Shops that build heat exchangers weld hundreds of tube ends into each tube sheet by hand, and few welders do it well. We are a start-up that wants to lend them a movable robotic TIG welding station, because the vessels are too heavy to bring to a fixed cell. Two people bring the station to the vessel, connect power and argon, and start welding the same morning. Between halls it travels by lift truck or crane.

The sheets stand upright, up to 2 m across, with their centre about 1.5 m above the floor. Nozzles and flanges can keep the robot's turning axis 1.5 m from the sheet. One operator sets up and watches each weld from the station. The floors are concrete and may be drilled.

The first ten stations go to pilot shops this year. We expect to change details afterwards, so little money may be tied up in tooling.

| Need | Target or limit |
|---|---|
| Yearly volume | 60 |
| Cost to make | €80,000 each; tooling €100,000 in all |
| Reach, turning axis to wrist | at least 2.0 m |
| Weld circles | 20 to 60 mm, a full turn with overlap, unbroken |
| Electrode on the seam | within 0.3 mm |
| Current at the torch | 150 A, arc on for half the shift |
| Load at the tool face | 8 kg besides the welding equipment; face to ISO 9409-1-50-4-M6 |
| Floor space, without the arm's overhang | 2.5 × 1.3 m |
| Mass | at most 1,200 kg |
| Lift-truck forks to accept | 150 × 50 mm |
| Supply | 400 V three-phase, 20 kW |
| Surroundings | up to 40 °C, grinding dust; control electronics closed to it |
| Emergency stop | two channels, ending motion and arc; must not tip |
| Any plastic that encloses the welding power stage | UL 94 V-0 |

## Design

## What the tube sheet asks of the arm

The far edge of a 2 m sheet, 1.5 m ahead, lies √(1.5² + 1.0²) = 1.8 m from the turning axis. I make the upper arm 840 mm and put the wrist centre 1,340 mm along and 215 mm above the elbow. With the shoulder 75 mm out, the reach is 75 + 840 + 1,357 = 2,272 mm. The worst load is this arm stretched level, with the welding head and 8 kg on the flange.

## One heavy base instead of two light ones

The arm could ride on its own trolley, with the electrics on a second one. That trolley would be easier to push, but it would lose the ballast of cabinets and source, and every move would mean unplugging cables. I put everything on one skid.

The station weighs about 1,000 kg by estimate and stands on four feet 780 mm apart across its width. Free-standing, it resists at most 9.8 kN × 0.43 m = 4.2 kN m. I count on 4.1. Brakes closing at full speed tilt it with an estimated 4.5 kN m, so free standing is only for teaching and for moves at welding speed. For automatic work each foot takes an M10 floor anchor. A switch at each anchor and a safety-rated speed monitor must hold the arm to teaching speed until all four are in. The foot turns and is set in height, so the switch's place on it and the way of its lead are still to be worked out. Two anchors at 6 kN and 0.79 m add 9.5 kN m.

Two 80 × 140 × 5 box rails and five crossbars carry the 12 mm deck.

## Shoulder at sheet height

Bolted straight to the deck, the shoulder would be 733 mm up, far below the sheet's centre. An 824 mm pedestal raises it to 1,557 mm.

Stiffness sets the pedestal's section. The stretched arm's 1 kN m tilts a 350 × 350 × 10 tube enough to move the wrist 0.03 mm. A 200 × 200 × 6 tube would move it 0.29 mm, nearly the whole seam allowance.

## Torque, axis by axis

I use estimated masses: upper arm 28 kg, elbow 28, forearm 15, wrist 4, head 5.5.

- **J1** holds no weight. Its 2,450 N m peak turns about 180 kg m² at 14 rad/s².
- **J2** needs (28 × 0.42 + 28 × 0.96 + 15 × 1.57 + 4 × 2.20 + 8 × 2.29 + 5.5 × 2.45) × 9.81 = 1,008 N m. It has 1,225 rated.
- **J3** needs 394 N m by the same sum about the elbow. It has 480.
- **J4 and J5** each need about (8 × 0.09 + 5.5 × 0.25) × 9.81 = 21 N m. They have 40 and 36.
- **J6** needs a few N m for the head's offset. It has 23.

J1 to J4 use bought cycloidal reducers with their own main bearings. A J1 motor on the axis would block the cables, so it stands beside the axis and drives a hollow reducer through 23:77 spur gears. A tube with a 48 mm bore carries the harness up the middle. J4 is hollow too, behind a dry toothed belt.

Six motors share three frames of 130, 90 and 48 mm, built from bought stators, rotors, brakes and encoders in turned housings. The two wrist motors lie 50 mm apart, which the 48 mm frame just allows.

## Castings, covers and the tooling limit

At 60 a year, die-casting tools would use up the tooling money. Base and turret are sand-cast iron; upper arm, elbow and forearm are sand-cast A356. All need draft and some 3 mm of stock on their milled faces, and all but the turret are cast round cores.

The motor caps and most of the smaller covers are sintered PA12, so a change after the pilot costs no tool. The motor hood is the exception. It would fill about 26 litres of powder bed each time, so it is moulded in ABS in one aluminium tool. The source's three fronts are sintered from the V-0 grade, with walls of at least 3.5 mm.

Skid, pedestal and cabinets are sawn, laser-cut, bent and welded.

## A wrist the hoses pass through

Hoses outside the forearm would catch on nozzles. The wrist is therefore carried on one side, and current, water, argon and control lines run inside the forearm, cross to the wrist in the open, and go down through the tool flange's 31.5 mm bore.

Hypoid pairs of 60:1 and 40:1 drive J5 and J6, and a cross shaft and bevels finish J6. The J5 crossed roller bearing sees an estimated 9.5 kN at peak torque, against 20 kN static.

## Going round the tube

The arm could draw the weld circle itself, but several of its axes would then reverse on a 20 mm circle. Instead the arm stands still and a face plate turns ±185°. A rotary union with slip rings feeds the plate, so no hose twists.

A 30 mm slide sets circles from 16 to 67 mm, and a second slide moves the torch ±3 mm to hold the arc length. The spin drive has 6 N m for about 1.5 kg of tools, centred within 100 mm of its axis, which ask for 1.5 N m at the very most. Each slide has 20 N for at most 0.3 kg, or 3 N. The drag of hoses and union is still to be measured.

A laser sensor finds the tube before the weld, and a camera follows the seam during it. The torch is water-jacketed copper. Phenolic laminate insulates the head from the arm, and the wire from the head.

## Dust, power and the stop

The upper cabinet holds amplifier, computer and stop board. Its door squeezes a 21 mm foam gasket to 15.5 mm. To carry 300 W at 15 K rise, the heat exchanger behind the door must pass 20 W/K. As drawn it can't: its fins are on the shop's side only, and its 0.08 m² of bare wall inside passes under 3 W/K at some 30 W/m²K. It needs inner fins and more area, still to be sized. The lower cabinet holds transformer, breaker and fuses.

The supply feeds a 13 kVA inverter and a 5 kVA transformer, 18 kVA together. The bought inverter can give 400 A and is set to 200 A at most.

The stop button and a guard socket act through two channels on two contactor pairs, which cut drives, head and source.

## Rolling and lifting

With the feet screwed up, the skid stands on three castors of 5 kN each. With the weight amid the skid, the single one at the tiller's end carries most: 9.8 × 711 / 1,543 = 4.5 kN. That leaves about a tenth on an estimated mass, so each castor's load must be weighed, and a stronger castor fitted if need be. A tiller turns the third. None can hold a tonne on a sloping floor, so the other two must get brakes that close when the tiller is let go. Their holding force, the release on the tiller and its line to the castors are still to be worked out. The fork loops are 168 × 59 mm inside, and the cable pan stays above their lanes. Four eyes in the deck take crane hooks.

## Building and servicing it

The skid is welded and painted first. Motors, wrist and reducers are built on the bench. Source, cabinets and console go on the skid, and then the pedestal. The arm is stacked on that: base with turret, upper arm, then elbow with forearm and wrist. The welding head comes last. The arm's harness ends at connectors on its base, so the arm can be unplugged and lifted off whole. Outside the arm, the harness runs over clips and loops that leave slack for J3.

## Check against the brief

- **Two people, same morning:** not shown; the pull on the tiller and the time to set four anchors are to be measured.
- **Volume and cost:** not costed; parts and tooling must be priced against €80,000 and €100,000 before release. Sand castings, sintered covers and three shared motor frames serve the aim.
- **Reach:** met, 2.27 m.
- **Weld circles:** met, 16 to 67 mm and 370°.
- **Electrode within 0.3 mm:** to be tested.
- **150 A:** union and connector are rated 200 A; the torch's cooling is to be tested.
- **8 kg and tool face:** the face is met. The drives carry the load on estimated masses, with its centre at the flange; the whole arm is to be load-tested.
- **Floor space:** met, 2.19 × 1.13 m over the console's grips.
- **Mass:** about 1,000 kg estimated; to be weighed.
- **Forks:** met.
- **Supply:** met, 18 kVA.
- **Dust:** not met yet, and still to be tested. The control cabinets have gaskets and a cable plug, but the post's cable way joins them to the console, whose back has no gasket and whose front panel sits loose in its groove. Both must be sealed. The post sits with play in its sockets, which lets dust in there too, so the cable way needs a plug at each end. The plugs' fit round the two cables is still to be worked out, and so are the back's screws, as four at the corners would let its 2 mm sheet bow off a gasket. Under the welding head's box, a 3 mm slit on each side of the sensor box lets dust in to the motor driver, and must be closed. The welding source breathes shop air through its louvres. Cooling at 40 °C is missed until the heat exchanger is enlarged, and is then to be tested.
- **Stop:** two channels provided, to be tested. Tipping is resisted at full speed only when anchored, so this need is missed until the speed monitor and anchor switches are in.
- **UL 94 V-0:** met for the three fronts by grade and wall thickness. The bought display and knob in the upper one are of ABS and PA6-GF30, whose ratings are still to be shown.

Some weak spots stay open. J3 to J6 have no hard stops, so the controller alone keeps their ranges; the speed monitor must guard these too. The J1 and J2 stops bear the drives' peak torque, not a run at full speed, and are replaced once struck. They need buffers that take such a run, or the monitor must cut the drives short of them. Software zones must keep the arm off its own station. Several plates and milled castings need deburring by hand.

I don't accept that software alone guards the operator, who stands within the arm's reach. The monitor must also watch the axes' positions and cut the drives short of the operator's place; the stopping distance has to be worked out, and the console may have to move.

The model that follows doesn't have these changes yet. We won't release it before the monitor, anchor switches, castor brakes, the console's seals and the post's two plugs are in, the heat exchanger is enlarged and the slits under the head's box are closed.

design.py (build123d, millimetres) builds the pieces and their assembly, and ends with product, the parts list, where each made piece names the folder of its shop programs. Its other words: bodies: what moves as one, the first standing still; joins: how the copies of a body hold; joints: a tree, each at 0 in the pose drawn; stops: copies that meet at the end of a range; couples: gears, screws, belts and cables; springs: their two ends; cables: drawn only; order: each copy with the way it comes from, and how far; show: about six seconds of the product at work; yearly: how many are made in a year; spec: the ratings, loads, sizes and flows of such a product; drives: what moves each axis; tools: tool points with their payload; tolerances: datums, sizes and fits that matter, by piece. Part 1 of 9:

FILE: design.py
"""Movable robotic TIG welding station: a six-axis arm on a pedestal, with source, controller, console and tiller on one skid."""
import math
from functools import cache
from typing import NamedTuple

from build123d import *


# Metric screws: pitch, clearance hole, counterbore, cap head. Those in the running gear, the arm and the head go in with thread lock,
# which also seals the holes that open into a gear room. Motor flanges and the wrist's gear cover are set on flange sealant.
PITCH = {2.5: 0.45, 3: 0.5, 4: 0.7, 5: 0.8, 6: 1, 8: 1.25, 10: 1.5, 12: 1.75, 16: 2, 24: 3}
CLEAR = {2.5: 2.9, 3: 3.4, 4: 4.5, 5: 5.5, 6: 6.6, 8: 9, 10: 11, 12: 13.5, 16: 17.5}
SINK = {2.5: 5.5, 3: 6.5, 4: 8.5, 5: 10.5, 6: 11, 8: 15, 10: 18, 12: 20.5, 16: 26}
HEAD = {2.5: 4.5, 3: 5.5, 4: 7, 5: 8.5, 6: 10, 8: 13, 10: 16, 12: 18, 16: 24}
# Rolling bearings: bore, outside, width, outside of the inner ring
BEARINGS = {"6205": (25, 52, 15, 33.6), "6203": (17, 40, 12, 24.4), "6900": (10, 22, 6, 13.8),
            "7000 pair": (10, 26, 16, 19), "HK1512": (15, 21, 12, 17)}
# Taper roller bearing 30202
TAPER_BORE = 15  # bore
TAPER_OD = 35  # outside diameter
TAPER_T = 11.75  # width in all, back to back
TAPER_B = 11  # width of the inner ring
TAPER_CW = 10  # width of the outer ring
TAPER_RI = 0.6  # inner ring: corner radius at the back, smallest
TAPER_RO = 0.6  # outer ring: corner radius at the back, smallest
TAPER_ROLLER = 4.7  # roller diameter, middle
TAPER_N = 14  # rollers
TAPER_ANGLE = 13.134  # outer raceway from the axis
TAPER_LEAN = 11.067  # roller axis from the shaft's axis
TAPER_APEX = -57.987  # height where the cones meet
TAPER_S = 65.118  # from there to the roller's middle
FIT = 0.05  # play of a spigot in its register
TIGHT, SNUG, M6_OVER = 0.02, 0.01, 0.015  # interference of a press fit, of a bearing's outer ring, and of a pin or shaft to m6
LEAD_IN = 0.5
EDGE_BREAK = 0.3  # on cut edges that a hand meets; made by the programs, and not drawn
CLAMP_GAP = 0.2  # under a ring or flange that clamps a bearing
O_RING, O_RING_AT = (2, 1.6, 2.7), 2  # on a reducer's spigot: cord, depth and width of its groove; its middle from the flange
DRAFT = 1.5
BACKLASH = 0.12
PINION_PLAY = 0.03  # a pinion slides on its keyed shaft and is bonded, so that no pressing force goes through the motor's bearings
SNAP_PLAY = 0.4  # of a snap-in unit in its cut-out

X, Y, Z = Vector(1, 0, 0), Vector(0, 1, 0), Vector(0, 0, 1)
HERE = Location()
ON, UNDER = (Align.CENTER, Align.CENTER, Align.MIN), (Align.CENTER, Align.CENTER, Align.MAX)
CUT = Mode.SUBTRACT


class Screws(NamedTuple):
    """A pattern of screws: thread, length, clamped length, and the seats of their heads (z out of the work)."""
    m: float
    length: float
    grip: float
    at: list


def facing(point, way, across=None):
    """A place at the point whose z looks the given way."""
    way = Vector(way)
    return Plane(point, x_dir=across or (Y if abs(way.X) > 0.9 else X), z_dir=way).location


def polar(r, angle):
    return r * math.cos(math.radians(angle)), r * math.sin(math.radians(angle))


def circle(at, pcd, count, start=0):
    return [at * Pos(*polar(pcd / 2, start + 360 * k / count)) for k in range(count)]


def corners(x, y):
    return [(sx * x, sy * y) for sx, sy in ((1, 1), (-1, 1), (-1, -1), (1, -1))]


def over(z=0):
    """Turned over, at that height."""
    return Pos(0, 0, z) * Rot(180, 0, 0)


class Motor(NamedTuple):
    """A servo motor: the mounting face is z = 0, the shaft points to -z. Its inside is"""
    frame: float  # across the flats
    flange: float
    spigot: tuple  # diameter, height
    bolts: tuple  # thread, circle
    stator: tuple  # outside, stack, end windings, bore
    core: float  # seat of the rotor
    bearing: str
    seal: tuple  # outside, width
    end: tuple  # diameter, length of the shaft's end
    key: tuple  # width, length
    brake: tuple  # diameter, length
    brake_bolts: tuple  # thread, length, grip, circle
    encoder: tuple  # diameter, length, bore
    leads: tuple  # diameter of the bundle, height of the cap over the encoder
    ties: tuple  # thread, length, circle
    torque: float  # N m, lasting
    grams: tuple  # stator, rotor, brake, encoder

    @property
    def levels(self):
        """Heights of front bearing, inner wall, stack (from, to), rear bearing, housing's end, brake, encoder and cap's top."""
        width, (_, stack, ends, _) = BEARINGS[self.bearing][2], self.stator
        front = self.seal[1] - self.spigot[1] + 0.5
        low = front + width + ends + 1
        rear = low + stack + ends + 2
        brake = rear + width + 3
        return front, front + width, low, low + stack, rear, rear + 2, brake, brake + self.brake[1], brake + self.brake[1] + self.encoder[1] + self.leads[1]

    @property
    def tie_screws(self):
        m, length, pcd = self.ties
        seat = self.levels[6] + CAP_FLANGE
        return Screws(m, length, seat - self.levels[5], circle(Pos(0, 0, seat), pcd, 4, 22.5))

    @property
    def tie_sleeve(self):
        """Takes the screw's load off the cap's flange."""
        return round(self.ties[0] + 0.2, 1), round(1.4 * self.ties[0], 1), CAP_FLANGE

    @property
    def brake_screws(self):
        m, length, grip, pcd = self.brake_bolts
        return Screws(m, length, grip, circle(Pos(0, 0, self.levels[6] + grip), pcd, 3, 90))

    @property
    def encoder_screws(self):
        return Screws(2.5, 12, 8, circle(Pos(0, 0, self.levels[7] + 8), self.encoder[0] - 7, 2))

    @property
    def bearings(self):
        return [Pos(0, 0, self.levels[0]), Pos(0, 0, self.levels[4])]

    @property
    def oil_seal(self):
        """On a gear room, the seal's lip faces the grease."""
        return over(self.seal[1] - self.spigot[1])

    @property
    def keys(self):
        x = self.end[0] / 2 - 0.6 * self.key[0]
        return [Pos(x, 0, -self.spigot[1] - self.end[1] / 2), Pos(x, 0, self.levels[6] + 3 + self.key[1] / 2)]

    @property
    def plug(self):
        return Pos(-J3_SOCKET_BACK * (self is MEDIUM), 0, self.levels[8] + PLUG_PAD)

    @property
    def plug_screws(self):
        return Screws(2.9, 9.5, 2, [Pos(0, s * (POWER_PLUGS[self][0] / 2 + 4), 2) for s in (-1, 1)])

    @property
    def leads_at(self):
        """The angle at which the leads go down to the winding."""
        return 180 if self is MEDIUM else 150

    def mounting(self, at, length):
        return Screws(self.bolts[0], length, self.flange, circle(at * Pos(0, 0, self.flange), self.bolts[1], 4, 45))


MOTOR_PAD = (36, 44, 3, 24)  # on a flank of the large motors: width, height, rise, and its round dish
LARGE = Motor(130, 14, (110, 4), (8, 145), (114, 70, 10, 72), 36, "6205", (40, 7), (20, 36), (6, 20), (100, 38), (5, 40, 32, 86), (44, 12.5, 10), (4.5, 7.5), (5, 30, 126.6), 12, (3900, 1600, 1500, 90))
MEDIUM = Motor(90, 10, (80, 3), (6, 104), (76, 60, 8, 48), 26, "6203", (30, 7), (14, 28), (5, 16), (70, 30), (4, 30, 24, 58), (44, 12.5, 10), (4, 7.5), (4, 25, 86), 5.5, (1450, 560, 620, 90))
SMALL = Motor(48, 6, (30, 2.5), (3, 55), (38, 45, 5, 24), 14, "6900", (18, 4), (8, 18), (2, 10), (34, 22), (2.5, 20, 16, 27), (28, 11, 6), (2.4, 5), (2.5, 16, 44.4), 0.8, (260, 95, 110, 25))
CAP_FLANGE, CAP_WALL, PLUG_PAD = 3, 1.7, 3  # the pad lifts each socket, so that the plug's nut clears the cap
PLUG_STUB, PLUG_HEIGHT, PLUG_NOSE = 10, 14, 16  # the M12 socket of the small motors
POWER_PLUGS = {LARGE: (26, 18, 30, 23), MEDIUM: (20, 14, 22, 17)}  # the M23 and M17 sockets of the others: diameter, height of its axis, nose, thread
# The J3 socket stands back from the axis, which leaves room under the cover for the lead's plug and its bend; the plug: diameter, length, length of its thread
J3_SOCKET_BACK, J3_PLUG = 16, (22, 48, 10)


# The arm's skeleton, and its pose. In each link x is forward, y to the left, z up.
DECK_TOP, PEDESTAL_AT, PEDESTAL_HEIGHT = 308, (-157, -35), 824
J2_OUT, J2_UP, UPPER_ARM, ELBOW_UP, FOREARM, WRIST = 75, 425, 840, 215, 1340, 90
J1_POSE, J2_POSE, J5_POSE = -101, -17, 9
BASE = Pos(*PEDESTAL_AT, DECK_TOP + PEDESTAL_HEIGHT)
TURRET = BASE * Rot(0, 0, J1_POSE)
ARM = TURRET * Pos(J2_OUT, 0, J2_UP) * Rot(0, J2_POSE, 0)
ELBOW = ARM * Pos(0, 0, UPPER_ARM) * Rot(0, -J2_POSE, 0)
ROLL = ELBOW * Pos(0, 0, ELBOW_UP)
CENTRE = ROLL * Pos(FOREARM, 0, 0)
BEND = CENTRE * Rot(0, J5_POSE, 0)
TOOL = BEND * Pos(0, 0, -WRIST)
STOCK = 3  # left on a casting for machining

# Base
FOOT, FOOT_THICK, FOOT_BOLTS, FOOT_RELIEF = 340, 20, 300, (190, 5)
CONE_TOP, NECK, NECK_TOP, BASE_SEAT, BASE_ROOF, BASE_WALL, STOP_LUG = 152, 250, 183, 160, 136, 12, 118
TUNNEL_HALF, TUNNEL_END, TUNNEL_TOP = 110, 250, 200
TUNNEL_WINDOW = (164, 44, 130, 164)  # width, sill, roof, lintel
TUNNEL_FLOOR = 22  # behind the sill it is cored down to the foot's level
BASE_BOLTS = Screws(16, 35, 19, [Pos(x, y, 19) for x, y in corners(FOOT_BOLTS / 2, FOOT_BOLTS / 2)])
BASE_DOWELS = [Pos(x, -FOOT_BOLTS / 2 - 6, 0) for x in (-112, 112)]
JACK_HOLES = [Pos(x, y, FOOT_THICK + 2) for x, y in corners(159, 76)]  # for clamping
PANEL_THICK = 3
PANEL_SCREWS = Screws(5, 12, PANEL_THICK, [facing((x, TUNNEL_END + PANEL_THICK, 104 + z), Y) for x, z in corners(93, 70)])
HARNESS_SOCKET, HARNESS_GLAND = facing((55, TUNNEL_END + PANEL_THICK, 132), Y), 130
# The arm's harness and the torch's lines end at two connectors, so that the arm is wired, tested and lifted off as one
ROBOT_SOCKET, TORCH_SOCKET, TORCH_ELBOW = facing((8, TUNNEL_END + PANEL_THICK, 104), Y), facing((58, TUNNEL_END + PANEL_THICK, 72), Y), (33, 60)  # its angled plug: out, down
CONNECTOR, CONNECTOR_INSERT, CONNECTOR_HOOD = (43, 93, 29), (34, 84, 25), (91, 62, 72)  # heavy-duty size 16 B; the hood: top, and its side entry out and down
ROBOT_SOCKET_SCREWS = Screws(4, 10, 4, [ROBOT_SOCKET * Pos(x, y, 4) for x, y in corners(16, 51.5)])
BATTERY_BOX = facing((-52, TUNNEL_END + PANEL_THICK, 88), Y, Z)

# J1: a spur stage into a hollow cycloidal reducer, whose carrier stands on the base
J1_CARRIER, J1_CASE, J1_SPIGOT, J1_INPUT, J1_HOLLOW, TURRET_FOOT, TURRET_DECK = 196, 274, 214, 90, 60, 222, 300
J1_MODULE, J1_TEETH, J1_REDUCER, J1_GEAR_AT, J1_FACE = 2.5, (23, 77), 36.75, 260, 22
J1_MOTOR_ANGLE, PINION_ROOM = 140, (72, 46)
J1_MOTOR = Pos(*polar(J1_MODULE * sum(J1_TEETH) / 2, J1_MOTOR_ANGLE), TURRET_DECK) * Rot(0, 0, J1_MOTOR_ANGLE + 180)
J1_GEAR = Pos(0, 0, J1_GEAR_AT) * Rot(0, 0, J1_MOTOR_ANGLE + 180 / J1_TEETH[1])
J1_CARRIER_SCREWS = Screws(12, 40, 22, circle(over(BASE_SEAT - 22), 150, 8, 22.5))
J1_CASE_SCREWS = Screws(10, 40, 26, circle(over(TURRET_FOOT - 26), 240, 12, -5))
J1_GEAR_SCREWS = Screws(6, 20, 10, circle(J1_GEAR * Pos(0, 0, 13), 75, 6))
J1_MOTOR_SCREWS = LARGE.mounting(J1_MOTOR, 25)
CABLE_TUBE, GEAR_ROOF = (58, 48, 140), 287  # outside, inside, lower end
J1_SEAL, J1_INPUT_END = (56, 72, 8), 176  # closes the gear room round the cable tube
# The end stop of J1: a pin in the reducer's case runs in a groove of the base's neck, which ends 2 degrees past the range
J1_RANGE, J1_AHEAD, STOP_PIN, STOP_GROOVE = 170, -90, (12, 40), (112, 13, 10)  # the groove: radius, width, depth
STOP_PIN_ANGLE = 200
J1_STOP = Pos(*polar(STOP_GROOVE[0], STOP_PIN_ANGLE), NECK_TOP - STOP_GROOVE[2] + 1)

# Turret: radius of the bowl's rim every 20 degrees, and the wall that carries J2
BOWL_FOOT = 150
BOWL_RIM = [196, 178, 166, 164, 164, 166, 170, 174, 180, 188, 194, 176, 153, 150, 150, 156, 190, 213]
BOWL_RIGHT = -131
COAMING = [(183, -52), (193, 0), (178, 42), (155, 76), (147, 70), (166, 36), (178, 0), (168, -52)]  # rises from the rim to the hood
WALL_OUT, WALL_IN, WEB_OUT, J2_BOSS, WALL_FACES = -97, -48, -64, 115, (314, 356)  # the last: where its two milled faces begin
HOOD = [(189, 306), (189, 488, 110), (60, 572, 150), (-187, 578, 120), (-187, 306)]
HOOD_END = [(189, 176), (30, 219), (-187, 132)]
HOOD_WALL, HOOD_CHIN, HOOD_SKIRT, HOOD_DRAFT = 3, 318, 378, 1
HOOD_EDGE = [(300, HOOD_CHIN), (140, HOOD_CHIN), (78, HOOD_SKIRT, 20), (-300, HOOD_SKIRT)]  # its lower edge, run on past both walls
HOOD_BLOCK, HOOD_GRIP = (20, 32, 12), HOOD_WALL + 0.2
HOOD_BLOCKS = [facing((HOOD[k][0] - s * HOOD_GRIP, WALL_IN, z), Y, s * X) for k, s, z in ((0, 1, 385), (-1, -1, 395), (-1, -1, 435))]
HOOD_BLOCK_SCREWS = Screws(5, 20, HOOD_BLOCK[2], [at * Pos(-HOOD_BLOCK[0] / 2, -8, HOOD_BLOCK[2]) for at in HOOD_BLOCKS])
HOOD_SCREWS = Screws(5, 12, HOOD_GRIP, [at * facing((HOOD_GRIP, 8, HOOD_BLOCK[2] / 2), X) for at in HOOD_BLOCKS])
GREASE_PLUGS = [Pos(*polar(82, angle), TURRET_DECK - 2) for angle in (-12, 60)]
EYE_BOLT = Pos(*polar(160, 38), TURRET_DECK - 2)
# The harness slants through a window of the web to a clip, and goes down behind the bowl, where the upper arm cannot pinch it
HARNESS_WINDOW, WINDOW_SIZE, CLAMP_SEAT = facing((-105, WEB_OUT, 383), -Y), (90, 46, 22), (54, 44, 6.5, (16, 0))
TURRET_CLAMP = Screws(6, 16, 6, [facing((-166, WEB_OUT - 5, 348), -Y, Z)])
WALL_FACE_REAR = -52  # the milled face of the J2 reducer ends here, ahead of the stop lug
TURRET_EARTH = Screws(6, 8, 1.5, [Pos(22, 44, TURRET_DECK - 2 + 1.5) * Rot(0, 0, -20)])


class Reducer(NamedTuple):
    """A two-stage cycloidal reducer with its own main bearings."""
    carrier: float
    length: float
    case: tuple  # (diameter, up to z)
    start: float  # where the case begins
    input: float
    ratio: float


J2_REGISTER, J3_REGISTER, J4_REGISTER = 186, 140, 116
J2_REDUCER = Reducer(160, 70, ((220, 38), (J2_REGISTER - FIT, 70)), 8, 36, 121)
J3_REDUCER = Reducer(124, 62, ((170, 26), (J3_REGISTER - FIT, 62)), 6, 26, 101)
J4_REDUCER = Reducer(100, 59, ((128, 14), (154, 37), (J4_REGISTER - FIT, 59)), 4, 56, 27)
J2_FACE, J3_FACE, J4_FACE = -135, -68, 259
J2_OUTPUT, J3_OUTPUT = facing((0, J2_FACE, 0), Y), facing((0, J3_FACE, UPPER_ARM), Y)
J2_UNIT = facing((J2_OUT, J2_FACE, J2_UP), Y)
J2_MOTOR = facing((J2_OUT, WALL_IN, J2_UP), Y, -X)
J2_CASE_SCREWS = Screws(8, 35, 21, circle(J2_UNIT * over(17), 203, 12, 15))
J2_MOTOR_SCREWS = LARGE.mounting(J2_MOTOR, 25)
REDUCER_PLUGS = Screws(8, 8, 0, [Pos(x, 0) * over() for x in (-28, 28)])  # fill and vent of J2 and J3, reached under the upper arm's lids

# Upper arm: cast in a frame whose y runs along the link and whose z leans with it away from the elbow
ARM_LEAN, ARM_PARTING, ARM_INNER, ARM_BACK, ARM_WALL = 4.3, -172, 29, 40, 9
ARM_CAST = Pos(0, ARM_PARTING, 0) * Rot(-90 - ARM_LEAN, 0, 0) * Rot(0, 0, 180)
ARM_EDGE = [(0, -122), (73, -96), (122, -30), (158, 90), (182, 227), (186, 360), (176, 500), (156, 623), (126, 742), (99, 848), (66, 914), (0, 940), (-69, 911), (-98, 842), (-84, 770),
            (-56, 690), (-35, 605), (-21, 515), (-17, 395), (-31, 283), (-52, 188), (-84, 115), (-116, 50), (-122, -28), (-80, -96)]
ARM_ROOM = [(128, 62), (156, 130), (171, 250), (175, 360), (165, 500), (145, 620), (124, 710), (102, 776), (48, 772), (-10, 764), (-56, 752), (-44, 690), (-24, 605), (-10, 515), (-6, 395), (-20, 283), (-40, 195),
            (-58, 128), (0, 120), (66, 100)]
ARM_PORTS, ARM_PORT, ARM_COLLAR = [(73, 244), (83, 421), (63, 600)], 56, -2  # the last: how far down each port's collar reaches
ARM_PADS, PAD_HOLES = [(133, 525, 17), (136, 320, -5)], (-24, 24)  # for hose clamps: place and slant; their tapped holes
J2_ARM_SCREWS = Screws(12, 50, 30, circle(facing((0, J2_FACE - 30, 0), -Y), 116, 12))
J3_ARM_SCREWS = Screws(10, 45, 30, circle(facing((0, J3_FACE - 30, UPPER_ARM), -Y), 90, 8))
HUB_LIDS = [(Pos(6, 6), 184, 204), (Pos(0, UPPER_ARM + 2), 126, 148)]  # place, pocket, lid
HUB_RIMS, LID_THICK = [(4, 210), (3, 172)], 2  # height and diameter of the face round each register
LID_SCREWS = [Screws(4, 10, LID_THICK, circle(at * over(-ARM_BACK - LID_THICK), (pocket + lid) / 2, 4, 45)) for at, pocket, lid in HUB_LIDS]
BUFFER, BUFFER_SIZE, J2_RANGE = facing((-15, -136, 149), Y), (46, 26), (-100, 160)
BUFFER_STUD = (16, 14)  # in one piece with the steel core under the rubber
J2_STOP, J2_STOP_AT = (36, 28, 4), (-72, -116)  # a lug on the turret's rim, which meets the buffer 2 degrees past the rear end of the range
BUFFER_FLOOR = BUFFER.position.Y + BUFFER_SIZE[1] + 2  # of its way in the turret's bowl, which ends 2 degrees past the range
CLAMP_SCREWS = Screws(6, 16, 6, [Pos(x, y, 0) * over(-ARM_BACK - 6) for x, y in ((66, 236), (76, 430), (56, 610))])
ARM_EARTH = Screws(6, 8, 1.5, [Pos(80, 660) * over(-ARM_BACK - 1.5) * Rot(0, 0, -90)])

# Elbow housing
CHEEK = [(-96, -96, 95), (48, -96, 90), (168, 2, 150), (214, 96, 80), (214, 222), (14, 222), (14, 125), (-96, 45, 70)]
CHEEK_RIGHT, CHEEK_LEFT, SIDE_PAD, BARREL_FRONT, BARREL_REAR = -58, 48, 76, 222, 22
STOP_NOSE = [(-24, -86), (-16, -110, 4), (10, -110, 4), (18, -86)]  # meets a stop that narrows the range of J3
BARREL = [(BARREL_REAR - STOCK, 78, 80), (70, 83, 110), (125, 84, 121), (175, 82, 101), (BARREL_FRONT + STOCK, 80, 80)]  # x, half width, crown
THROAT = [(78, -32, 12), (230, -32), (230, 100), (150, 100, 12)]
THROAT_SIDES = (-42, 32)
GEAR_WINDOW = [(34, 126, 8), (199, 126, 8), (196, 188, 8), (170, 226, 8), (34, 205, 8)]
SIDE_COVER_FOOT = [(202, 84), (212, 152), (182, 240), (73, 258), (24, 215), (24, 102), (92, 64)]
SIDE_COVER_AT = (115, 150)  # its facets: tilt from y, the way they lean, distance from here
SIDE_COVER_FACETS = [(44, 25, 64), (46, 72, 74), (21, 77, 62), (5, -34, 80), (76, -18, 95), (110, -86, 79), (98, -135, 82), (73, 180, 87), (49, 145, 84), (78, 82, 97)]
J3_UNIT = facing((0, J3_FACE, 0), Y)
J3_MOTOR = facing((0, 18, 0), Y, -Z)
J3_LEAD = (facing((50, 44, -6), (0.82, -0.57, 0), Z), 26, 72)  # a cored way from the motor's recess to the throat, which passes the lead's plug: place, width, length
BELLY = [(8, 96, 6), (62, 68, 30), (88, 30, 4), (132, 112, 10), (199, 112, 8), (199, 180), (34, 180), (34, 118, 10)]
CLAMPING_HOLES = [facing((x, CHEEK_LEFT + STOCK, z), Y) for x, z in ((180, 56), (92, -48), (0, 104))]
JUNCTION = facing((120, -5, 45), (132, 0, -72), Y)  # on the throat's rear wall
JUNCTION_SCREWS = Screws(4, 30, 22, [JUNCTION * Pos(x, 0, 22) for x in (-24, 24)])
J3_CASE_SCREWS = Screws(6, 25, 13, circle(J3_UNIT * over(13), 155, 12, 15))
J3_MOTOR_SCREWS = MEDIUM.mounting(J3_MOTOR, 20)
J3_COVER = [(CHEEK_LEFT, 74, 74, 74, 72, 72), (95, 73, 70, 79, 70, 56), (160, 72, 64, 85, 64, 44), (255, 72, 44, 66, 60, 44)]  # y, half width, top, bottom, upper and lower corners
J3_NOSE = (58, 77, 192, 230)  # an ellipsoid: centre along y, half axes
J3_SHOULDER = Plane((-10, 60, 84), z_dir=(0.55, 0.24, 1))  # the flat that falls toward the nose
COVER_PADS = [Location(J3_SHOULDER) * Pos(x, 15, 5) for x in (10, 56)]
EQUIPMENT_PAD = facing((120, CHEEK_LEFT + 8, 22), Y)
J3_COVER_SCREWS = Screws(5, 20, 10, [facing((x, CHEEK_LEFT + 10, z), Y) for x, z in (polar(86, 108), polar(86, 190), polar(88, 333))])

# J4: a toothed belt, HTD 5M, which runs dry, into a hollow cycloidal reducer that is sealed and greased for life
J4_TEETH, J4_HOLLOW, J4_WIDTH, J4_CENTRES, J4_OFFSET = (26, 60), 34, 11, 80.4, 56.2
BELT_PITCH, BELT_LINE, BELT_BACK, BELT_WIDTH, BELT_GROOVE = 5, 0.57, 1.7, 9, (3.3, 0.5)  # the groove: diameter, and its centre under the rim
PULLEY_RIMS = [BELT_PITCH * teeth / (2 * math.pi) - BELT_LINE for teeth in J4_TEETH]
J4_UNIT = facing((J4_FACE, 0, ELBOW_UP), -X)
J4_MOTOR = facing((172, J4_OFFSET, ELBOW_UP - math.sqrt(J4_CENTRES ** 2 - J4_OFFSET ** 2)), -X, Z)
J4_GEAR = J4_UNIT * Pos(0, 0, 66)
J4_CASE_SCREWS = Screws(5, 25, 16, circle(J4_UNIT * over(21), 141, 12, 15))
J4_ARM_SCREWS = Screws(6, 65, 52, circle(J4_UNIT * Pos(0, 0, 52), 80, 8, 22.5))
J4_GEAR_SCREWS = Screws(4, 12, 4, circle(J4_GEAR * Pos(0, 0, 7), 45, 6))
J4_MOTOR_SCREWS = SMALL.mounting(J4_MOTOR, 12)
BRACKET_THICK, BRACKET_SEAT, BELT_TAKE_UP = 8, SIDE_PAD - 2, 3  # the bracket slides in a groove of the pad, to tension the belt
J4_BRACKET_SCREWS = Screws(4, 25, 14, [facing((176, BRACKET_SEAT + 14, z), Y) for z in (102, 116)])
ELBOW_EARTH = Screws(6, 8, 1.5, [facing((148, SIDE_PAD + 1.5, 108), Y, -X)])
# A split grommet closes the harness way and holds each line off the belt: its place, and (diameter, x, y) of the cables to J4, J5 and J6 and of the earth wire
ELBOW_WAY, WAY_BORE, BUNDLE_AT, ELBOW_LEADS = Pos(176, 0, 100), 36, 7, [(6, -9, -5), (6, -2, -10), (6, 6, -8), (4, 12, 0)]
# The lines to the head, sleeved together: diameter, and place in the bundle. The welding lead lies in the water's return hose
TORCH_LINES = {"weld": (7, 3.6, 0), "control": (7, -3.6, 0), "water": (5, 0, 4.9), "argon": (5, 0, -4.9)}
REAR_COVER = facing((BARREL_REAR, 0, ELBOW_UP), -X)
REAR_SCREWS = Screws(4, 12, 4, circle(REAR_COVER * Pos(0, 0, 4), 132, 4, 45))
SIDE_SCREWS = Screws(4, 12, 4, [facing((x, SIDE_PAD + 4, z), Y) for x, z in ((75, 232), (48, 112), (128, 92))])

# Forearm: the tube's outline (radius, x), and the side arm that carries the wrist (x, right side, half height)
FOREARM_TUBE = [(64, 253), (64, 268, 4), (56, 284, 25), (56, 448, 8), (59, 456, 6), (59, 470, 6), (54, 482, 10), (56, 506, 40), (56, 850, 8), (59, 860, 6), (59, 876, 6), (55, 888, 8), (55, 1110)]
# Its core swells under both collars and narrows where the tube does, so that the wall stays even (radius, x)
FOREARM_ROOM = [(48, 300, 8), (48, 448, 8), (51, 457, 6), (51, 467, 6), (46, 480, 10), (48, 506, 40), (48, 851, 8), (51, 861, 6), (51, 873, 6), (47, 886, 8), (47, 975, 10)]
HOSE_BOSS = facing((903, 60, 0), Y)
SIDE_ARM = [(872, -44, 20), (892, -80, 44), (912, -101, 55), (945, -103, 57.5), (1010, -103, 57.5), (1075, -103, 57.5), (1110, -103, 56.5), (1145, -101, 50), (1179, -94, 46)]
ALONG = facing((0, 0, 0), X)
FOREARM_END, SIDE_ARM_INNER, HOSE_BORE, SCOOP_FLOOR, SCOOP = 1176, -31, 52, 1021, ((1048, 60), (1100, -31))
MOTOR_BAY = (925, 1110, -36, 51)  # from, to, floor, half height
BAY_FACE, BLOCK_AT, TONGUE_SEAT, TONGUE_SLOT = -99, 1080, -82, 22  # the motor block's tongue fits its slot
WRIST_SHAFTS = [(-72, 25), (-74, -25)]  # y, z of the shafts to J5 and J6
WRIST_MOTORS = [facing((BLOCK_AT, y, z), -X) for y, z in WRIST_SHAFTS]
WRIST_MOTOR_SCREWS = Screws(3, 12, SMALL.flange, [at for motor in WRIST_MOTORS for at in SMALL.mounting(motor, 12).at])
BLOCK_SCREWS = Screws(5, 20, 9, [facing((x, TONGUE_SEAT - 9, 0), -Y) for x in (1115, 1127)])
WRIST_SCREWS = Screws(5, 80, FOREARM_END - MOTOR_BAY[1], [facing((MOTOR_BAY[1], y, z), -X) for y in (-45, -85) for z in (-40, 40)])
WRIST_DOWEL, WRIST_DOWELS, SHAFT_WAY = (5, 16), [facing((FOREARM_END, -41, z), X) for z in (-24, 24)], 21
DOWEL_TRAVEL = 1  # both dowels are pressed into the forearm; the wrist takes the first in a hole and the second in a slot, so much longer toward each end
GUIDE_SEATS = [facing((1150, SIDE_ARM_INNER - 2, z), Y) for z in (-27, 27)]
BAY_SCREWS = Screws(4, 12, 4, [facing((x, BAY_FACE - 4, z), -Y) for x in (918, 1124) for z in (-30, 30)])

# Wrist: hypoid stages on the J5 axis, and a bevel pair to J6
# The three pairs come hardened and lapped from a gear cutter, each hypoid pinion in one piece with its shaft, and are drawn as blanks without teeth
# A pinion's 3.7 kN of peak thrust goes into a preloaded angular-contact pair, and its 2.5 kN across into a needle bearing behind its head.
# Shims ground to suit set the mounting distance of each gear and pinion, and the preload of the cross shaft's taper roller bearings
# At peak torque the J5 bearing takes 9.5 kN of its static 20 kN
WRIST_R, HOUSING_IN, HOUSING_OUT, GEAR_ROOM = 50, -38, -90, 86
J5_ROLLER, J6_ROLLER = (50, 80, 13), (50, 66, 8)  # crossed roller bearings: bore, outside, width
# Along the J5 axis: the bearing's inner face, its retainer's thickness, the floor of the gear room, and the ring gear's disc (from, to)
J5_SEAT, J5_RETAINER, GEAR_FLOOR, J5_DISC = 43, 3, 58, (59, 65.8)
RING_SHIM, HUB_SHIM = (50.1, 55, 0.5), (15.1, 21, 0.5)  # under the gears on the crossed rollers, and on the cross shaft
HOUSING_END = FOREARM_END - FOREARM
PINION_BORES = [facing((HOUSING_END, y, z), -X) for y, z in WRIST_SHAFTS]
J5_RATIO, J6_RATIO = 60, 40
# Along a pinion's shaft, from its motor's face: its tail, the forearm's face, the thrust pair, the seal, the needles, and the head.
# The shim ahead of the pair sets the pinion; that behind it is then ground to stand 0.03 proud, so that the forearm's face clamps the outer rings
PINION_TAIL, PINION_FACE, NEEDLES_AT, PINION_HEAD = 72, FOREARM_END - BLOCK_AT, 206, 224
THRUST_SHIM, PINION_SEAL, PINION_NUT = (SHAFT_WAY, BEARINGS["7000 pair"][1] - 0.1, 1), (15, 22, 4), (10, 16, 5)
THRUST_AT, CLAMP_SHIM = PINION_FACE + THRUST_SHIM[2], (*THRUST_SHIM[:2], THRUST_SHIM[2] + 0.03)
SHIM_AT = THRUST_AT + BEARINGS["7000 pair"][2]
PINION_PIN, NEEDLE_SEAT = facing((6, 0, PINION_TAIL + 8), X), BEARINGS["HK1512"][1] - 0.03  # R6, for a drawn cup in aluminium
CROSS_BEARINGS, CROSS_ENDS = [Pos(0, 0, 36.5), Pos(0, 0, 87.5)], (24.5, 99)
CROSS_SQUARE, CROSS_SQUARE_END, BEVEL_BORE = 12, 33, TAPER_BORE - TIGHT  # a square drives the bevel pinion, which is pressed on its round corners and on the shaft behind it
CROSS_SHAFT, CROSS_SEAT, CROSS_WIDTH, CROSS_SHIM = TAPER_BORE + M6_OVER, TAPER_OD, TAPER_T, (29, 34.9, 0.5)
CUP_SEAT = CROSS_SEAT - TIGHT  # in the wrist body
CROSS_TAPERS = [CROSS_BEARINGS[0], CROSS_BEARINGS[1] * over(CROSS_WIDTH)]  # face to face
BEVEL_HUB = CROSS_BEARINGS[0].position.Z + TAPER_T - TAPER_B - HUB_SHIM[2]
CROSS_KEY, CROSS_KEY_AT = (5, 20), Pos(4.5, 0, 73)
BEVEL, CAP_RING = (24.5, 30), (1.5, 1.2, 2, 87)  # ends of both pitch cones, 45 degrees, from their apex; the cap's O-ring: cord, depth, width, place
J5_JOURNAL, J6_TUBE, TUBE_SEAL, TUBE_SEAL_AT = 53.5, (27, 30, -40, -17), (30, 37, 4), -23  # the tube: inside, outside, from, to
J5_HUB = (73, 42)  # inside the retainer, it backs the floor of the bevel's room and joins the journal to the body's cheek: diameter, to
BEVEL_ROOM = (66, 34)  # diameter, floor
MESH_WINDOW = (46, 6, 11)  # in the gear cover, where the rooms of both bevels meet: width, depth, height
J5_AXIS = facing((0, 0, 0), -Y)
J5_BEARING = J5_AXIS * Pos(0, 0, J5_SEAT)
J5_RETAINER_SCREWS = Screws(3, 10, J5_RETAINER + CLAMP_GAP, circle(J5_AXIS * over(J5_SEAT - J5_RETAINER), 90, 8, 22.5))
J5_GEAR_SEAT = J5_DISC[1] - 3.8
J5_GEAR_CIRCLE = circle(J5_AXIS * Pos(0, 0, J5_GEAR_SEAT), 42.5, 12)
J5_GEAR_SCREWS = Screws(3, 16, J5_GEAR_SEAT - J5_JOURNAL, [at for k, at in enumerate(J5_GEAR_CIRCLE) if k % 3])
GEAR_DOWEL, DOWEL_WALL, DOWEL_SLOT = (3, 12), 0.6, 0.36  # slotted spring pins, ISO 8752, carry the torque and take up the scatter of their holes
J5_GEAR_DOWELS = [at * Pos(0, 0, J5_JOURNAL - J5_GEAR_SEAT) for at in J5_GEAR_CIRCLE[::3]]
CAP_PLUGS = Screws(5, 6, 0, circle(J5_AXIS * Pos(0, 0, 13 - HOUSING_OUT), 48, 2, 90))  # fill and vent of the hypoids' room
WRIST_CAP_SCREWS = Screws(3, 10, 3, circle(J5_AXIS * Pos(0, 0, 3 - HOUSING_OUT), 93, 4, 45))
BODY_R, BODY_BACK, BODY_FACE, BODY_TOP, BODY_FOOT = 48, -37, -30, -35, -68
J6_BEARING, J6_SEAL = Pos(0, 0, -60), (55, 63, 5)
J6_RETAINER_SCREWS = Screws(3, 12, 5, [Pos(*polar(40.5, a)) * over(BODY_FOOT - 5) for a in range(-30, 211, 60)])
J6_GEAR_SCREWS = Screws(3, 16, 9, circle(Pos(0, 0, -35), 41, 6))
J6_FIRST_DOWEL = 30
J6_GEAR_DOWELS = circle(Pos(0, 0, -44 - CLAMP_GAP), 41, 3, J6_FIRST_DOWEL)
BODY_PLUG = Screws(5, 10, 0, [facing((0, BODY_R - 1, -47.5), Y)])  # fills the bevel pair's room
GEAR_COVER_SCREWS = Screws(3, 12, 6, [Pos(x, y, BODY_TOP + 6) for x, y in (polar(41, 30), polar(41, 150), polar(41, 90))])
FLANGE_D, FLANGE_BORE, FLANGE_PCD = 63, 31.5, 50  # ISO 9409-1-50-4-M6
TOOL_SCREWS = Screws(6, 16, 9, circle(over(-9), FLANGE_PCD, 4, 45))
TOOL_DOWEL = Pos(FLANGE_PCD / 2, 0, 0)


# Welding head, in the tool flange's frame; the face plate and all on it turn about x
# Adapter and tool carrier are of laminate: the one insulates the head from the arm, the other the filler wire from the head
STEM_AT, ADAPTER, ADAPTER_D, HEAD_PLATE = 43, 18, 68, (-100, -112)
WASHERS = {6: (6.4, 12, 1.6), 8: (8.4, 16, 1.6)}  # ISO 7089; they spread the screws' load on the laminate
HEAD_BOX, SENSOR_BOX = (-52, 45, 48, -214), (-40, 58, 40, -241)  # rear, front, half width, underside
LINES_WAY, HEAD_LEAD = 20, Pos(-3, 0)  # the hole for the torch's lines, and where they come down
HEAD_GLAND, GLAND_WALL, GLAND_ROOM = 25, 4, 40
SPIN, SPIN_SEAT, SPIN_REAR, SPIN_HOLLOW = facing((72, 0, -165), X), (62, 20), -55, 24  # the seat: diameter, depth
# A rotary union with slip rings behind the spin drive passes current, water, argon and signals to the face plate, so that no line twists
UNION, UNION_ENDS, UNION_KEY = (58, -97), (-90, -4), (4, -38, -14)  # diameter, rear; its rotor: from, to; the key that drives this: width, from, to
UNION_COLLAR = (32, -60)  # the rotor's thick end, with the rings and seals: diameter, to
UNION_SCREWS = Screws(3, 30, 24, circle(SPIN * over(SPIN_REAR - 24), 48, 3, 90))  # the ports lie midway between two of them
UNION_PORTS = {"weld": (-75, 1, 6.5), "water": (-66, 2, 0), "argon": (-84, 1, -5.5)}  # along the housing's top; on the rotor's face, along and across the slide
HEAD_DRIVER, DRIVER_SIZE = facing((4, 5 - HEAD_BOX[2], -156), Y), (40, 68, 10)  # on the box's far wall
HEAD_DRIVER_SCREWS = Screws(3, 10, 5, [HEAD_DRIVER * Pos(0, y) * over(-5) for y in (-24, 24)])
STEM_TOP_SCREW = Screws(8, 20, 8.6, [Pos(STEM_AT, 0, 8.6 - ADAPTER)])
STEM_SCREW = Screws(8, 16, 3.5, [Pos(STEM_AT, 0, 0) * over(HEAD_PLATE[0] - 3.5)])
STEM_DOWELS = [Pos(STEM_AT, 11.5, -ADAPTER), Pos(STEM_AT, 11.5) * over(HEAD_PLATE[0])]
HEAD_BOX_SCREWS = Screws(5, 16, 6, [Pos(x, y, 0) * over(HEAD_PLATE[1] - 6) for x in (-15, 24) for y in (-26, 26)])
SENSOR_BOX_SCREWS = Screws(4, 30, 22, [Pos(x, y, 0) * over(HEAD_BOX[3] - 22) for x, y in ((-33, 0), (40, -22), (40, 22))])
SENSOR_SCREWS = Screws(3, 8, 2, [Pos(x, 0) * over(HEAD_BOX[3] - 24) for x in (-8, 24)])
SPIN_DRIVE_SCREWS = Screws(4, 16, 9, circle(SPIN * Pos(0, 0, -18), 82, 4, 45))
FACE_PLATE_SCREWS = Screws(4, 12, 5, circle(Pos(0, 0, -5), 36, 4))
CARRIER, CARRIER_WAY = (90, 6), (Pos(3, 3.5), 30)  # diameter, thickness; the opening for the lines
CARRIER_SCREWS = Screws(4, 16, CARRIER[1], [Pos(x, y, CARRIER[1]) for x, y in (polar(33, 45), polar(28, 128), polar(33, 265))])
CARRIER_DOWELS = [Pos(*polar(39, angle)) for angle in (15, 248)]
CARRIER_POST = [(-43, 13, 3), (-31, 13, 3), (-19, 33, 3), (-19, 43, 2), (-24, 43, 3), (-43, 21, 3)]  # carries the camera and the spool's case
SPOOL, SPOOL_CASE, SPOOL_HUB, SPOOL_WINDOW = facing((-3, 67, 48), X), (70, 64, -16, -10, 9.8), 10, (14, 22)  # outside, inside, back, floor, rim; the window: width, height over the axis
SPOOL_RIB = [(-30, -15, 1), (34, 0, 2), (-30, 15, 1)]  # on the lid
SPOOL_SCREW = Screws(5, 12, 3, [SPOOL * Pos(0, 0, 12)])
SPOOL_CASE_SCREWS = Screws(3, 12, 2.5, [SPOOL * Pos(-27.5, y, SPOOL_CASE[2] + 2.5) for y in (-6, 6)])
ARC_CAMERA, FEED_MOTOR = Pos(-50, 29, 63), Pos(-30, -16, 26)
# The radial slide sets the torch to circles of 16 to 67 mm; the arc slide rides on it, and moves the torch along the electrode to hold the arc's length
SLIDE, RADIAL_TRAVEL, ARC_TRAVEL = Pos(37, -12, 14) * Rot(0, 0, 32), (-27, 3), 3
TORCH = SLIDE * Pos(4.5, 37.5, -SLIDE.position.Z)
CARRIAGE, TABLE_TOP = (-4, 14, 10, 20), 24  # the radial carriage: from, to, underside, where its table begins
COLUMN, SLIDER, SHELF = (9, 52), (29, 45), (9.5, 23.5, 11)  # the arc slide: front, top; its slider: from, to; the holder's shelf: from, to, underside
COLLET_SEAT, ARC = 84, 118.5
# The torch: water comes into the first groove under the brazed jacket, crosses by a flat on the far side, and leaves the second with the current;
# argon comes by a cross hole. The three tails stand free on its flank, and their lines roll in a loop as the slides move
HOLDER, TORCH_D, TORCH_REAR, JACKET = (34, 50), 16, 38, (22, 83)  # underside and top; jacket: diameter, to
GROOVE_ROOT, WATER_GROOVES, WATER_FLAT = 10.6, [(62.5, 69), (73.5, 80)], -5.4
TORCH_PORTS, TORCH_DRILL, TAIL, LINES_UP = {"argon": 55, "weld": 77, "water": 66}, 4, 10, 17  # the last: where the lines cross the carrier
# The collet stands on the floor of the torch's bore, and the collet body's cone closes it, half a turn before its shoulder could seat
TORCH_BORE, COLLET, COLLET_GAP = (6.8, 52), (4, 90, 93), 0.6  # diameter, floor; the collet: diameter, its cone from, to
GUIDE_POST, GUIDE_ANGLE, GUIDE_FOOT = Pos(TORCH.position.X, TORCH.position.Y - 22), 40, (7, 2)  # its foot lies in a groove: width, depth
GUIDE_RISE = ARC - (TORCH.position.Y - GUIDE_POST.position.Y) / math.tan(math.radians(GUIDE_ANGLE))
GUIDE, GUIDE_ENDS = GUIDE_POST * Pos(0, 0, GUIDE_RISE) * Rot(-GUIDE_ANGLE, 0, 0), (-8, 20)
CAMERA_SCREWS = Screws(3, 25, 18, [ARC_CAMERA * Pos(x, y) * over(-18) for x, y in ((13, -10), (21, -1))])
FEED_SCREWS = Screws(3, 16, 10, circle(FEED_MOTOR * over(-10), 16, 2, 90))
SLIDE_SCREWS = Screws(3, 16, 10, [SLIDE * Pos(x, 0, 0) * over(-10) for x in (-22, -2)])
ARC_SLIDE_SCREWS = Screws(3, 8, 4, [SLIDE * Pos(x, -12.5, TABLE_TOP + 4) for x in (0, 10)])
HOLDER_SCREW = Screws(4, 25, HOLDER[1] - HOLDER[0], [SLIDE * Pos(11, 18, CARRIAGE[3] + HOLDER[1] - HOLDER[0])])
HOLDER_DOWELS = [SLIDE * Pos(11 + 5 * s, 18 + 2 * s, CARRIAGE[3]) for s in (1, -1)]
GUIDE_SCREW = Screws(4, 20, HOLDER[1] - HOLDER[0] - GUIDE_FOOT[1], [GUIDE_POST * over(HOLDER[0])])
# The seam sensor looks straight ahead and finds the tube's end before the weld, while the face plate is parked with its tools out of the way.
# During the weld the camera, which turns with the torch, follows the seam by a window in its flank, and the arc's voltage guides the arc slide
SENSOR_FRONT, SENSOR_HALF = 80, 14
SENSOR_EYE, CAMERA_EYE = Vector(SENSOR_FRONT, 0, HEAD_BOX[3] - 11), Vector(*polar(29, -5), 34)


# Skid
SKID_X, SKID_Y, SKID_CORNER, DECK_THICK, SKIRT = 1065, 565, 60, 12, 5
DECK_UNDER, SKIRT_LOW, SKIRT_HIGH, END_PANEL = DECK_TOP - DECK_THICK, 82, 156, 128
RAIL, RAIL_Y, RAIL_LENGTH = (80, 140, 5), 515, 1900
CROSSBAR, CROSSBARS = (60, 100, 4), (-890, -600, 130, 700, 890)
FRAME_UNDER = DECK_UNDER - CROSSBAR[1]
FORK_LOOP, FORK_AT = (186, 68, 9, 100), 470  # width, depth, wall, length; the channel's root radii are left out
EYE, EYE_SLOT = (62, 66, 12, 44), (86, 12.2)  # width, height, thickness, hole; each is welded in a slot of the deck
EYES = [Pos(x, y, DECK_TOP) * Rot(0, 0, math.copysign(45, x * y)) for x, y in corners(988, 492)]
# Standing free, the skid resists 4.1 kN m across its width, which is enough for teaching and for moves at welding speed. The brakes, closing at full speed, tilt it
# with up to 4.5 kN m: for automatic work each foot takes an M10 screw into a drop-in anchor of the floor (6 kN), and the skid then resists 13 kN m
FOOT_ANCHOR = Pos(*polar(31, 120), 17)
FEET, FOOT_BOSS = corners(CROSSBARS[-1], 390), 60  # screwed up, they set the skid on its wheels; here they stand locked
WHEEL, WHEEL_UP, CASTOR_HOLES = (160, 50), 97, (42, 36)
CASTORS = [Pos(-711, y, FRAME_UNDER) for y in (-408, 408)]

PIVOT, PIVOT_TUBE, PIVOT_FLANGE, PIVOT_PLATE, PIVOT_ENDS = Pos(832, -8, 0), 54, 10, 12, (193.3, 318.7)
PIVOT_BUSH = (36.1, 42.06, 28, 48, 3)  # bore, outside, length, flange and its thickness
TILLER_POSE = -5
TILLER = PIVOT * Rot(0, 0, TILLER_POSE)
STEERED, STEERED_DROP = TILLER * Pos(0, 0, 178) * Rot(0, 0, 90), 88
CASTOR_SCREWS = Screws(8, 16, 5, [at * Pos(x, y, 0) * over(-5) for at in CASTORS for x, y in corners(*CASTOR_HOLES)])
STEERED_SCREWS = Screws(8, 16, 5, [STEERED * Pos(x, y, 0) * over(-5) for x, y in corners(*CASTOR_HOLES)])

TILLER_LEDGE = (4, 10)  # along each side of the base: width, height
TILLER_BASE, TILLER_PIN, TILLER_TUBE = (72, -36, 292, 322, 372), (250, 400), (46, 36, 3)  # width, y from, y to, z from, z to; y, z; section
TILLER_SEAT, CROSS_PIN = 30, facing((-35, 0, 347), X)  # the pin carries the steering torque
TILLER_HEEL = 20  # the slant of the shaft's foot
TILLER_CHEEK, CHEEK_AT, SPRING_EYES = 8, TILLER_TUBE[0] / 2 + 0.5, ((160, 360), (234, 520))  # y, z
SPRING_PIN = (6, 45)  # hardened: the upper one spans the shaft's width
STEERING, TILT = (-175, 10), 50  # at that tilt the grips are at the height of a hand that tows
# Pegs that end the steering against the last crossbar, and the block whose slope takes the tilted shaft
PEG, PEG_OUT = (20, 22), 62
PEG_MEETS = math.degrees(math.acos((CROSSBARS[-1] - CROSSBAR[0] / 2 - PIVOT.position.X - PEG[0] / 2) / PEG_OUT))
STEERING_STOPS = [Pos(*polar(PEG_OUT, s * PEG_MEETS - end - TILLER_POSE)) for s, end in zip((1, -1), STEERING)]
TILT_STOP = (45, 20)  # flat bar, at the end of the base
TILLER_HEAD = (1000, 1334, 94, 42)  # from, to, width, depth
TILLER_Y = TILLER_PIN[0] - 6
TILLER_HEAD_PINS = [facing((0, TILLER_Y + TILLER_HEAD[3] / 2 + 3, z), Y) for z in (1025, 1095)]

# Pedestal
PEDESTAL, PEDESTAL_WALL, PEDESTAL_FOOT, PEDESTAL_CAP, PEDESTAL_PLATE, PAD_THICK = 350, 10, 426, 378, 16, 20
STAND = Pos(*PEDESTAL_AT, DECK_TOP)
PEDESTAL_BOLTS = Screws(16, 45, PEDESTAL_PLATE + DECK_THICK, [Pos(x, y, PEDESTAL_PLATE) for x, y in corners(193, 193)])
CABLE_WAY, EDGE_BUSH = 90, (84, 89.6, 16, 100, 2)  # the bush: bore, outside, length, flange and its thickness
PEDESTAL_WAY = STAND * Pos(25, 300)  # the arm's cables come up behind the pedestal
PAN, PAN_DEPTH, PAN_SHEET = (-770, 390, -160, 330), 30, 2  # under two crossbars, it keeps the cables out of the fork lanes: x from, to, y from, to

# Cabinets: the origin lies amid the floor, the door faces -y
CABINET_W, CABINET_D, CABINET_SHEET, CABINET_PLATE, DOOR_DEPTH = 470, 376, 2, 3, 14
# A frame is welded in each cabinet's mouth, and a foam gasket on the door's inner face shuts on it, inside the door's rim, its corners and its hinges
DOOR_GAP, GASKET, MOUTH = 3, (10, 21), (13, 16, 15)  # behind the door's rim; the gasket: width, height as sold; the opening, in from side, floor and top
LOWER_H, UPPER_H = 482, 403
LOWER = Pos(470, -4, DECK_TOP)
UPPER = LOWER * Pos(0, 0, LOWER_H)
CABINETS = {"lower": LOWER, "upper": UPPER}
DOOR_FACE, DOOR_SHEET = -CABINET_D / 2 - DOOR_DEPTH - DOOR_GAP, 1.5
CABINET_SCREWS = Screws(6, 12, CABINET_PLATE, [Pos(x, y, CABINET_PLATE) for x, y in corners(205, 160)])
CABINET_WAY, ENTRY_TOP = Pos(-140, -90, 0), 10  # the cables run straight from that height down
# The cables that leave the lower cabinet: diameter, and place in the holes of the floors
ENTRY_HOLES = {"source feed": (12, -26, -18), "source orders": (7, 10, -34), "earth": (4, 36, 8), "power": (24, 16, -8), "signals": (10, -24, 24), "head supply": (5, -32, 4), "head orders": (5, -6, -32)}
HINGES = {"lower": (80, 400), "upper": (36, 364)}
LATCH = {"lower": (196, 264), "upper": (196, 202)}
HINGE_PIN, DOOR_SWING, HINGE_THICK = (-CABINET_W / 2 - 4, -(CABINET_D + DOOR_GAP) / 2), 90, 4
LATCH_REACH, CAM_THICK, CAM_SQUARE, CAM_DRAW, CAM_RAMP, CAM_LENGTH = 25, 4, 7, 0.3, 1.2, 25
CAM_SCREW = Screws(5, 12, CAM_DRAW, [over(-LATCH_REACH - CAM_THICK)])
VENTS, VENT_SLOT, VENT_PITCH, VENT_ROWS = (-199, 17), (4.5, 30), 8, (113, 355)  # first, count
FAN_AT, FAN, FAN_HOLES = (-135, 239), 120, 52.5
FAN_MESH = 1
FAN_FRAME = facing((FAN_AT[0], DOOR_FACE + DOOR_SHEET + FAN_MESH, FAN_AT[1]), Y)
# The door's fan and slots serve a heat exchanger, and the electronics are shut off from the shop's air
EXCHANGER, EXCHANGER_AT = (146, 276, 52, 2), facing((FAN_AT[0], DOOR_FACE + DOOR_SHEET, sum(VENT_ROWS) / 2), Y)  # width, height, depth, wall
EXCHANGER_STUDS = [EXCHANGER_AT * Pos(x, y) for x, y in corners(44, EXCHANGER[1] / 2 + 8)]
EXCHANGER_STUD_FLANGE, FAN_LEAD = (5.5, 0.8), Pos(0, EXCHANGER_AT.position.Z - FAN_AT[1])
SWITCH_BLOCK = (54, 66, 62)  # of the isolator, behind the door
GUARD_SOCKET = facing((-180, CABINET_D / 2, 45), Y)
MAINS_ENTRY = facing((-190, CABINET_D / 2, 60), Y)
OPERATOR_PLATE = (33, 331, 171, 102)
DOOR_CONTROLS = {"key": (-22, 331), "start": (30, 331), "stop": (81, 331), "isolator": (161, 318)}
PORT_AT, SIDE_HOOD_AT, SIDE_GRIP_AT = (-40, 117), (-20, 64), (-66, 428)
BUTTON_HOLE = 22.5
BACK = CABINET_D / 2 - CABINET_SHEET
# units on the back wall: x, z, width, height, depth
UNITS = {"amplifier": (-75, 225, 270, 280, 170), "computer": (140, 305, 120, 160, 150), "supply": (100, 140, 65, 124, 127), "contactor": (183, 140, 90, 85, 97),
         "transformer": (20, 170, 300, 260, 190), "breaker": (-150, 390, 80, 110, 75), "fuses": (-20, 390, 126, 90, 70), "earth bar": (130, 390, 120, 60, 40),
         "source contactor": (-180, 250, 90, 85, 97)}
UPPER_UNITS, LOWER_UNITS = ("amplifier", "computer", "supply", "contactor"), ("transformer", "breaker", "fuses", "earth bar", "source contactor")
# Cable ties on the heat exchanger and on the wall, and the studs of the earth wires
TIE_RING, TIE_UP = 38, 24
DOOR_TIE, WALL_TIE = facing((-110, DOOR_FACE + DOOR_SHEET + EXCHANGER[2], 325), Y), facing((CABINET_SHEET - CABINET_W / 2, -22, 290), X, Z)
CABINET_STUD, DOOR_STUD = Pos(-205, -20, CABINET_PLATE), facing((-180, DOOR_FACE + DOOR_SHEET, 50), Y)
SKID_STUD, PANEL_STUD = facing((CROSSBARS[2] + CROSSBAR[0] / 2, -190, 246), X), facing((-66, TUNNEL_END, 146), -Y)
STUD_FLANGE, LUG = 2, (12, 20, 1.5)  # the lug: across the ring, to the barrel's end, thick
STOP_BOARD, BOARD_SIZE, BOARD_HOLES, SPACER = facing((-CABINET_W / 2 + CABINET_SHEET + 10, -90, 210), X), (100, 80), (45, 35), 10
BOARD_PLUGS = {"supply": (-32, -28), "stop": (-10, 28), "start": (20, 28), "guard": (-30, 28), "contactor": (-10, -28), "source": (11, -28), "fan": (30, -28)}

# Post and console: the console's origin lies amid its underside
POST_AT, POST, POST_WALL, POST_FROM, POST_TO = (808, -80), 80, 8, 545, 1424
# Elbow and coupling each reach into the post with a long spigot, which four screws draw into the V of two rear flats
POST_PLAY, POST_FLATS, POST_WAY, SPIGOTS = 0.3, (45, 90), 46, (135, 100)  # the last: lengths of the elbow's and of the coupling's
POST_SOCKET = [polar((POST / 2 + POST_PLAY) / math.cos(math.radians(22.5)), 22.5 + 45 * k) for k in range(8)]
POST_SEAT = Plane((*polar(POST_PLAY / math.cos(math.radians(22.5)), sum(POST_FLATS) / 2), 0))
POST_ELBOW = Pos(*POST_AT, 490)
POST_REACH = POST_AT[0] - LOWER.position.X - CABINET_W / 2
STIFFENER = (-168, 40, 10)  # inside the cabinet's wall, behind the elbow: from, to, thick
ELBOW_GRIP = CABINET_SHEET + STIFFENER[2]
ELBOW_SCREWS = Screws(8, 25, ELBOW_GRIP, [facing((-POST_REACH - ELBOW_GRIP, y, z), -X) for y, z in corners(42, 42)])
POST_SCREWS = Screws(8, 16, POST_WALL, [facing((*polar(POST / 2, angle), z), polar(1, angle), Z) for z in (POST_FROM + 45, POST_FROM + 120, POST_TO - 35, POST_TO - 85) for angle in POST_FLATS])
CONSOLE = Pos(*POST_AT, 1432)
CONSOLE_W, CONSOLE_H, CONSOLE_FRONT, CONSOLE_REAR, FRAME_W, FRAME_WALL, FRAME_BACK = 500, 450, -70, 62, 50, 4, 9
PANEL_AT, SCREEN, SCREEN_UP, BUTTON_UP, BUTTON_PITCH = CONSOLE_FRONT + 4, (364, 284), 240, 72, 60
SCREEN_AT = facing((0, PANEL_AT, SCREEN_UP), -Y)
